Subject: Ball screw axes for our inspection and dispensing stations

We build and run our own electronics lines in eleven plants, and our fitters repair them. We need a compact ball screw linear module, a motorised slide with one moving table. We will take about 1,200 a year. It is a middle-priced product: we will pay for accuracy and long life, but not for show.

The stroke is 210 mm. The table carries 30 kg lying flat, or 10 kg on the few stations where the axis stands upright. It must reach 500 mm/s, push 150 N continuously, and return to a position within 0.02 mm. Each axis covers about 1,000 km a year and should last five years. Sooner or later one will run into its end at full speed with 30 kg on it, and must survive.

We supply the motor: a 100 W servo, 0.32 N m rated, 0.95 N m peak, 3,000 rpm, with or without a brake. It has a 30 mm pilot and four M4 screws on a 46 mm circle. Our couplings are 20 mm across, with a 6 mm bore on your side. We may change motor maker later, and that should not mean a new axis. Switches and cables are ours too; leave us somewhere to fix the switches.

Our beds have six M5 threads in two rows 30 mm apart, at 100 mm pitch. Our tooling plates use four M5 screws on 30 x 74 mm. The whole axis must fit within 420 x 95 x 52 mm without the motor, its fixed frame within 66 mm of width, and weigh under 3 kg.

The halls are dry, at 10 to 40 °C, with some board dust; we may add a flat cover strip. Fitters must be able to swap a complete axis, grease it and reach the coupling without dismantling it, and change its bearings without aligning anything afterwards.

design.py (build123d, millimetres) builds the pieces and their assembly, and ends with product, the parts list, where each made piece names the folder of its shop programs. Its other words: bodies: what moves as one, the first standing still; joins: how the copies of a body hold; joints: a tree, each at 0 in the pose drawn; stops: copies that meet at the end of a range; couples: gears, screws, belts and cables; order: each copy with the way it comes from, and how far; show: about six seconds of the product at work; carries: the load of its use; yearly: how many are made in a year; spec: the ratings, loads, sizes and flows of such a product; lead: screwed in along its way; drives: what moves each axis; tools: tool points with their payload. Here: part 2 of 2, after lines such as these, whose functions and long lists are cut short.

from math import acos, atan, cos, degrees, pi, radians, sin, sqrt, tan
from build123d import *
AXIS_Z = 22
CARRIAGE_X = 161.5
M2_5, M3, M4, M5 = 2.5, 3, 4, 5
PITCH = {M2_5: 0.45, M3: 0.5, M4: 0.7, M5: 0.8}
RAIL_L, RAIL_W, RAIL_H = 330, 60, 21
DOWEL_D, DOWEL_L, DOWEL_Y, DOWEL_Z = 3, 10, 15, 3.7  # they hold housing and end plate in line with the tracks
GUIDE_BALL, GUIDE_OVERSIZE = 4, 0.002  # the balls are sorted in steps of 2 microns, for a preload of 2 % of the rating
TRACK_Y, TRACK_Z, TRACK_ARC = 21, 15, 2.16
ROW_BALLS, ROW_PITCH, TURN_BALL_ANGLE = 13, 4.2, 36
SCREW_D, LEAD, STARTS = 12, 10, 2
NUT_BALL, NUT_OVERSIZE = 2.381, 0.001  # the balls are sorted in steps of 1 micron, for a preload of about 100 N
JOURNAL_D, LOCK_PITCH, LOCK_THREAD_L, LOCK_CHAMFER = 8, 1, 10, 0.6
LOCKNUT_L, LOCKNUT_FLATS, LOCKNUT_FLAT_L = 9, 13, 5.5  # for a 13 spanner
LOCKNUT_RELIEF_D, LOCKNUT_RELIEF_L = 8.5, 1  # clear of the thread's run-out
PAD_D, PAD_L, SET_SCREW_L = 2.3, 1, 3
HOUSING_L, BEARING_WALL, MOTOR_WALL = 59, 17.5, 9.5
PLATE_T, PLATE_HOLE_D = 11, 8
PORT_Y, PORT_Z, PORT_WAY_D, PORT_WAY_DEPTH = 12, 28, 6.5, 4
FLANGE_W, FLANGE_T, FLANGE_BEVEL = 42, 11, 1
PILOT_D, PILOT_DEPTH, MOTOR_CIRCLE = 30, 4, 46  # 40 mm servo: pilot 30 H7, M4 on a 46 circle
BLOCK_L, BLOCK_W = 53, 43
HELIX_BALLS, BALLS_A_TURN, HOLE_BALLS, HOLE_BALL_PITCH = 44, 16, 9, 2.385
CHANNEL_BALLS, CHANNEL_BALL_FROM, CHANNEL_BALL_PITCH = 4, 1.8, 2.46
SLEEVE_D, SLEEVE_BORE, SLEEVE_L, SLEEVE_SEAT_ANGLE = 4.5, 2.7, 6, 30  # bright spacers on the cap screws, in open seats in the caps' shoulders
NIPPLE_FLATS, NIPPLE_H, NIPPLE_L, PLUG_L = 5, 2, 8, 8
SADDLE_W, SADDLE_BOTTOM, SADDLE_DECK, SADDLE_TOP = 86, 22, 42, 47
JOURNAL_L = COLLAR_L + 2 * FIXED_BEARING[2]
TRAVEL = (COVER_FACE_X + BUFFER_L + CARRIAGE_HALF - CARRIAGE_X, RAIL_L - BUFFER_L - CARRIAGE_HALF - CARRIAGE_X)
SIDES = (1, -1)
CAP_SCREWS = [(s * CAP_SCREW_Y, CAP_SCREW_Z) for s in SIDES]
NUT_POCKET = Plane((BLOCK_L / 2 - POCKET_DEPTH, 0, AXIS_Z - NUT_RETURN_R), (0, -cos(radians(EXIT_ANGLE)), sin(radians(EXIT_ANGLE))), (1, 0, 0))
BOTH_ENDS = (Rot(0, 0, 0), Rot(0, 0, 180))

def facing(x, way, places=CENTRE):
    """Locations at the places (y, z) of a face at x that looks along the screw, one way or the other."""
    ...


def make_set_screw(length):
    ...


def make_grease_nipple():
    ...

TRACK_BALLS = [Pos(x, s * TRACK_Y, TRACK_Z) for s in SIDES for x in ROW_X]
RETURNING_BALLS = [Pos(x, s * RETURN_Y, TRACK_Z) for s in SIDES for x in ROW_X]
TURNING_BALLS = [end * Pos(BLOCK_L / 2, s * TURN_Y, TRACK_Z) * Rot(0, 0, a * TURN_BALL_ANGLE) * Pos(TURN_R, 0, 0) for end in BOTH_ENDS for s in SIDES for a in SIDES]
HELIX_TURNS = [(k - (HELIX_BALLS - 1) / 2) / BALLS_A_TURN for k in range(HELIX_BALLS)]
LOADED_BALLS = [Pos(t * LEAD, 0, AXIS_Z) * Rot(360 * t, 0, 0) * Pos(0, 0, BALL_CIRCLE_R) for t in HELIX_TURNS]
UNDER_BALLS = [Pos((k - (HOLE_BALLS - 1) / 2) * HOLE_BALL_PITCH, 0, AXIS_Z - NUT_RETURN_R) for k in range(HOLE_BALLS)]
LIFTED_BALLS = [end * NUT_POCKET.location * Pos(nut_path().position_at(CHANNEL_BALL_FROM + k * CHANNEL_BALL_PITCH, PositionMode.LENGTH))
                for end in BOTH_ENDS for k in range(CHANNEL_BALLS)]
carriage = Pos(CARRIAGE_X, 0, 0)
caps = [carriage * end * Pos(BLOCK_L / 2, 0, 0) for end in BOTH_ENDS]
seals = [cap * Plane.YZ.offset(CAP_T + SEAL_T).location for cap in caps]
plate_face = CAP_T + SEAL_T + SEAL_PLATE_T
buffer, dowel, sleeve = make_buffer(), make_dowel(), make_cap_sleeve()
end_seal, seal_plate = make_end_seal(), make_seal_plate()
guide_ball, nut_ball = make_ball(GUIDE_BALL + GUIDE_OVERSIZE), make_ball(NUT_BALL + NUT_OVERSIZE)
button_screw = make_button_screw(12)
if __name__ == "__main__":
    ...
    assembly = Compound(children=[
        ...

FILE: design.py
        *[place * end_seal for place in seals],  # End seal
        *[place * seal_plate for place in seals],  # Seal plate
        *[cap * place * sleeve for cap in caps for place in facing(0, 1, CAP_SCREWS)],  # Cap sleeve
        *[cap * place * button_screw for cap in caps for place in facing(plate_face, 1, CAP_SCREWS)],  # Cap screw
        caps[0] * facing(plate_face, 1, [(PORT_Y, PORT_Z)])[0] * make_grease_nipple(),  # Grease nipple-1
        caps[1] * facing(plate_face, 1, [(PORT_Y, PORT_Z)])[0] * make_set_screw(PLUG_L),  # Port plug-1
        *[carriage * place * guide_ball for place in TRACK_BALLS + RETURNING_BALLS + TURNING_BALLS],  # Guide ball
        *[carriage * place * nut_ball for place in LOADED_BALLS + UNDER_BALLS + LIFTED_BALLS],  # Nut ball
    ])


def copies(name, count, first=1):
    return [f"{name}-{first + k}" for k in range(count)]


def put(names, way, travel):
    return {"put": [names] if isinstance(names, str) else names, "from": way, "travel": travel}


def one_by_one(names, way, travel):
    return [put(name, way, travel) for name in names]


FAR, NEAR, UP, DOWN, BACK, FRONT = [1, 0, 0], [-1, 0, 0], [0, 0, 1], [0, 0, -1], [0, 1, 0], [0, -1, 0]
SEAT_WAYS = [[0, s * cos(radians(SLEEVE_SEAT_ANGLE)), sin(radians(SLEEVE_SEAT_ANGLE))] for s in SIDES]
IN_ROWS, IN_TURN = 4 * ROW_BALLS, len(TURNING_BALLS) // 2
UNDER_END = HELIX_BALLS + HOLE_BALLS
WAY_SIDES = [list((end * NUT_POCKET.location).y_axis.direction) for end in BOTH_ENDS]
GUIDE_BALLS, NUT_BALLS = copies("Guide ball", IN_ROWS + 2 * IN_TURN), copies("Nut ball", UNDER_END + 2 * CHANNEL_BALLS)
ANODISED, BLACKENED, POM = "#1c1d22 anodised aluminium", "blackened steel", "acetal (POM)"
ANGULAR = "angular contact ball bearing 708A, 8 x 22 x 7"

product = {
    "name": "Steel ball screw module 60 x 330, lead 10",
    "yearly": 1200,
    "pieces": {
        "Rail": {"folder": "rail", "material": "steel C45", "finish": BLACKENED},
        "Motor housing": {"folder": "motor_housing", "material": "aluminium 6061-T6", "finish": ANODISED},
        "Motor flange": {"folder": "motor_flange", "material": "aluminium 6061-T6", "finish": ANODISED},
        "End plate": {"folder": "end_plate", "material": "aluminium 6061-T6", "finish": ANODISED},
        "Saddle": {"folder": "saddle", "material": "aluminium 6061-T6", "finish": ANODISED},
        "Bearing cover": {"folder": "bearing_cover", "material": "steel C45", "finish": BLACKENED},
        "Screw shaft": {"folder": "screw_shaft", "material": "hardened shaft steel", "finish": "polished steel",
                        "threads": [{"male": True, "d": JOURNAL_D, "pitch": LOCK_PITCH, "from": [0, 0, -JOURNAL_L - LOCK_THREAD_L], "to": [0, 0, -JOURNAL_L]}]},
        "Collar": {"folder": "collar", "material": "steel C45", "finish": BLACKENED},
        "Locknut": {"folder": "locknut", "material": "steel C45", "finish": BLACKENED,
                    "threads": [{"male": False, "d": JOURNAL_D, "pitch": LOCK_PITCH, "from": [0, 0, LOCKNUT_RELIEF_L], "to": [0, 0, LOCKNUT_L]}]},
        "Lock pad": {"folder": "lock_pad", "material": "brass C360", "finish": "brass"},
        "Buffer": {"folder": "buffer", "material": "TPU", "finish": "black rubber"},
        "Block": {"folder": "block", "material": "case-hardening steel 18CrNiMo7-6", "finish": BLACKENED},
        "End cap": {"folder": "end_cap", "material": POM, "finish": "black plastic"},
        "Turn guide": {"folder": "turn_guide", "material": POM, "finish": "black plastic"},
        "Nut return": {"folder": "nut_return", "material": POM, "finish": "black plastic"},
        "Ball retainer": {"folder": "ball_retainer", "material": POM, "finish": "black plastic"},
        "End seal": {"folder": "end_seal", "material": "rubber NBR", "finish": "black rubber"},
        "Seal plate": {"folder": "seal_plate", "material": "steel DC01", "finish": BLACKENED},
        "Guide ball": {"bought": f"BALL {GUIDE_BALL + GUIDE_OVERSIZE:g}"},
        "Nut ball": {"bought": f"BALL {NUT_BALL + NUT_OVERSIZE:g}"},
        "Fixed bearing outer ring": {"bought": ANGULAR, "material": "bearing steel 100Cr6", "finish": "steel", "grams": 8},
        "Fixed bearing inner ring": {"bought": ANGULAR, "material": "bearing steel 100Cr6", "finish": "steel", "grams": 4},
        "Tail bearing outer ring": {"bought": "BEARING 696"},
        "Tail bearing inner ring": {"bought": "BEARING 696"},
        "Clip": {"bought": "DIN6799 5"},
        "Dowel": {"bought": f"ISO2338 {DOWEL_D}x{DOWEL_L}"},
        "Housing screw": {"bought": "ISO4762 M3x20", "finish": "stainless steel"},
        "End plate screw": {"bought": "ISO4762 M3x16", "finish": "stainless steel"},
        "Flange screw": {"bought": "ISO4762 M3x16", "finish": "stainless steel"},
        "Cover screw": {"bought": "ISO4762 M3x10", "finish": BLACKENED},
        "Saddle screw": {"bought": "ISO4762 M5x10", "finish": "stainless steel"},
        "Cap screw": {"bought": "ISO7380 M2.5x12", "finish": BLACKENED},
        "Cap sleeve": {"bought": f"spacer sleeve for M2.5, {SLEEVE_D} x {SLEEVE_BORE} x {SLEEVE_L}", "material": "stainless steel 304", "finish": "stainless steel", "grams": 0.5},
        "Set screw": {"bought": f"ISO4026 M3x{SET_SCREW_L}", "finish": BLACKENED},
        "Port plug": {"bought": f"ISO4026 M3x{PLUG_L}", "finish": BLACKENED},
        "Grease nipple": {"bought": "flush grease nipple M3", "material": "brass", "finish": "nickel", "grams": 0.6,
                          "threads": [{"male": True, "d": M3, "pitch": PITCH[M3], "from": [0, 0, 0], "to": [0, 0, -NIPPLE_L]}]},
    },
    "bodies": {
        "frame": ["Rail-1"],
        "spindle": ["Screw shaft-1", "Collar-1", "Locknut-1", "Lock pad-1", "Set screw-1", "Clip-1", "Tail bearing inner ring-1", *copies("Fixed bearing inner ring", 2)],
        "carriage": ["Block-1", "Saddle-1", "Grease nipple-1", "Port plug-1", *copies("Saddle screw", 4), *copies("Cap screw", 4), *copies("Cap sleeve", 4), *copies("Turn guide", 4),
                     *copies("Ball retainer", 4), *[f"{name}-{k}" for name in ("End cap", "Nut return", "End seal", "Seal plate") for k in (1, 2)], *GUIDE_BALLS, *NUT_BALLS],
    },
    # The tail bearing slips onto its journal and stays between shoulder and clip. All screws in metal go in with medium threadlocker.
    # The cover screws are tightened crosswise to 0.4 N m; the cap screws, which bear on acetal, to 0.1 N m.
    "joins": [
        *[[dowel, "Rail-1", "press"] for dowel in copies("Dowel", 4)],
        ["Buffer-1", "Bearing cover-1", "press"],
        ["Buffer-2", "End plate-1", "press"],
        *[[f"End seal-{k}", f"Seal plate-{k}", "overmould"] for k in (1, 2)],
        ["Clip-1", "Screw shaft-1", "snap"],
    ],
    "joints": [
        {"name": "screw", "type": "hinge", "on": "frame", "moves": "spindle", "at": [0, 0, AXIS_Z], "axis": FAR, "range": [-360 * x / LEAD for x in reversed(TRAVEL)]},
        {"name": "travel", "type": "slide", "on": "frame", "moves": "carriage", "at": [CARRIAGE_X, 0, TRACK_Z], "axis": FAR, "range": list(TRAVEL)},
    ],
    "couples": [{"follows": "travel", "drive": "screw", "ratio": -LEAD / 360, "between": ["Nut ball-22", "Screw shaft-1"], "starts": STARTS}],
    "stops": [
        {"joint": "travel", "at": TRAVEL[0], "between": ["Seal plate-2", "Buffer-1"]},
        {"joint": "travel", "at": TRAVEL[1], "between": ["Seal plate-1", "Buffer-2"]},
    ],
    # The module is sold as a bare axis: motor, coupling, switches and their cables are the user's.
    "drives": [],
    "tools": [{"on": "Saddle-1", "at": [CARRIAGE_X, 0, SADDLE_TOP], "payload_kg": 30}],
    # It stands on its rail; at work, six M5 screws of the user's hold that on the bed.
    "carries": [{"on": ["Saddle-1"], "newtons": 300}],
    "order": [
        {"put": ["Rail-1"]},
        {"group": "far cap", "steps": [{"put": ["End cap-1"]}, *one_by_one(GUIDE_BALLS[IN_ROWS:IN_ROWS + IN_TURN], NEAR, 10), put(copies("Turn guide", 2), NEAR, 10)]},
        {"group": "near cap", "steps": [{"put": ["End cap-2"]}, *one_by_one(GUIDE_BALLS[IN_ROWS + IN_TURN:], FAR, 10), put(copies("Turn guide", 2, first=3), FAR, 10)]},
        {"group": "far seal", "steps": [{"put": ["Seal plate-1"]}, put("End seal-1", NEAR, 5)]},
        {"group": "near seal", "steps": [{"put": ["Seal plate-2"]}, put("End seal-2", FAR, 5)]},
        {"group": "far return", "steps": [{"put": ["Nut return-1"]}, *one_by_one(NUT_BALLS[UNDER_END:UNDER_END + CHANNEL_BALLS], WAY_SIDES[0], 5)]},
        {"group": "near return", "steps": [{"put": ["Nut return-2"]}, *one_by_one(NUT_BALLS[UNDER_END + CHANNEL_BALLS:], WAY_SIDES[1], 5)]},
        {"group": "slide", "steps": [
            {"put": ["Block-1"]},
            # The nut is filled round a loading arbor of 9.9, a tool that passes tongues and wipers and backs the balls until the screw pushes it out.
            *[{"put": NUT_BALLS[k:HELIX_BALLS:BALLS_A_TURN], "path": [[0, 3 * sin(radians(360 * t)), -3 * cos(radians(360 * t))], [BLOCK_L, 0, 0]]}
              for k, t in enumerate(HELIX_TURNS[:BALLS_A_TURN])],
            put("@near return", NEAR, 20),
            *one_by_one(NUT_BALLS[HELIX_BALLS:UNDER_END], FAR, BLOCK_L),
            put("@far return", FAR, 20),
            put(copies("Ball retainer", 2), BACK, 10),
            put(copies("Ball retainer", 2, first=3), FRONT, 10),
            put("@near cap", NEAR, 10),
            put("Cap sleeve-3", SEAT_WAYS[1], 10),
            put("Cap sleeve-4", SEAT_WAYS[0], 10),
            put("@near seal", NEAR, 10),
            put(copies("Cap screw", 2, first=3), NEAR, 15),
            put("Port plug-1", NEAR, 10),
            *[put(GUIDE_BALLS[k:IN_ROWS:ROW_BALLS], FAR, BLOCK_L + 5) for k in range(ROW_BALLS)],
            put("@far cap", FAR, 10),
            put("Cap sleeve-1", SEAT_WAYS[0], 10),
            put("Cap sleeve-2", SEAT_WAYS[1], 10),
            put("@far seal", FAR, 10),
            put(copies("Cap screw", 2), FAR, 15),
            put("Grease nipple-1", FAR, 10),
            {**put("Screw shaft-1", NEAR, 230), "lead": LEAD, "at": [0, 0, AXIS_Z]},
        ]},
        put("@slide", FAR, 375),
        put(copies("Dowel", 2), NEAR, 10),
        put(copies("Dowel", 2, first=3), FAR, 10),
        {"group": "fixed end", "steps": [
            {"put": ["Motor housing-1"]},
            put(["Fixed bearing outer ring-2", "Fixed bearing inner ring-2"], FAR, 20),
            put(["Fixed bearing outer ring-1", "Fixed bearing inner ring-1"], FAR, 20),
            put("Bearing cover-1", FAR, 10),
            put(copies("Cover screw", 4), FAR, 15),
            put("Buffer-1", FAR, 10),
        ]},
        put("Collar-1", NEAR, 45),
        put("@fixed end", NEAR, 55),
        put(copies("Housing screw", 4), NEAR, 22),
        put("Locknut-1", NEAR, 50),
        put("Lock pad-1", UP, 25),
        put("Set screw-1", UP, 25),
        put(["Tail bearing outer ring-1", "Tail bearing inner ring-1"], FAR, 15),
        put("Clip-1", DOWN, 12),
        {"group": "tail end", "steps": [{"put": ["End plate-1"]}, put("Buffer-2", NEAR, 10)]},
        put("@tail end", FAR, 25),
        put(copies("End plate screw", 4), FAR, 20),
        put("Saddle-1", UP, 20),
        put(copies("Saddle screw", 4), UP, 20),
        put("Motor flange-1", NEAR, 10),
        put(copies("Flange screw", 4), NEAR, 22),
    ],
    "show": [
        {"move": {"screw": -360 * 105 / LEAD}, "seconds": 1.5},
        {"move": {"screw": 360 * 95 / LEAD}, "seconds": 3},
        {"move": {"screw": 0}, "seconds": 1.5},
    ],
    "spec": {
        "size": [FLANGE_T + HOUSING_L + RAIL_L + PLATE_T, SADDLE_W, SADDLE_TOP],
        "grams": 2820,
        "mates": [["Motor flange-1", f"PCD {MOTOR_CIRCLE}"]],
        "work": [{"drive": "screw", "by": "motor", "out": "travel", "travel": 210, "newtons": 150, "rated": 320}],  # the user's 100 W servo: 180 N rated, 540 N peak, 500 mm/s
        "loads": [{"on": "Saddle-1", "newtons": 300, "way": DOWN, "at": [CARRIAGE_X, 0, SADDLE_TOP]},
                  {"on": "Saddle-1", "newtons": 540, "way": FAR, "at": [CARRIAGE_X, 0, SADDLE_TOP]},
                  {"joint": "screw", "newton_metres": 0.95}],
    },
}
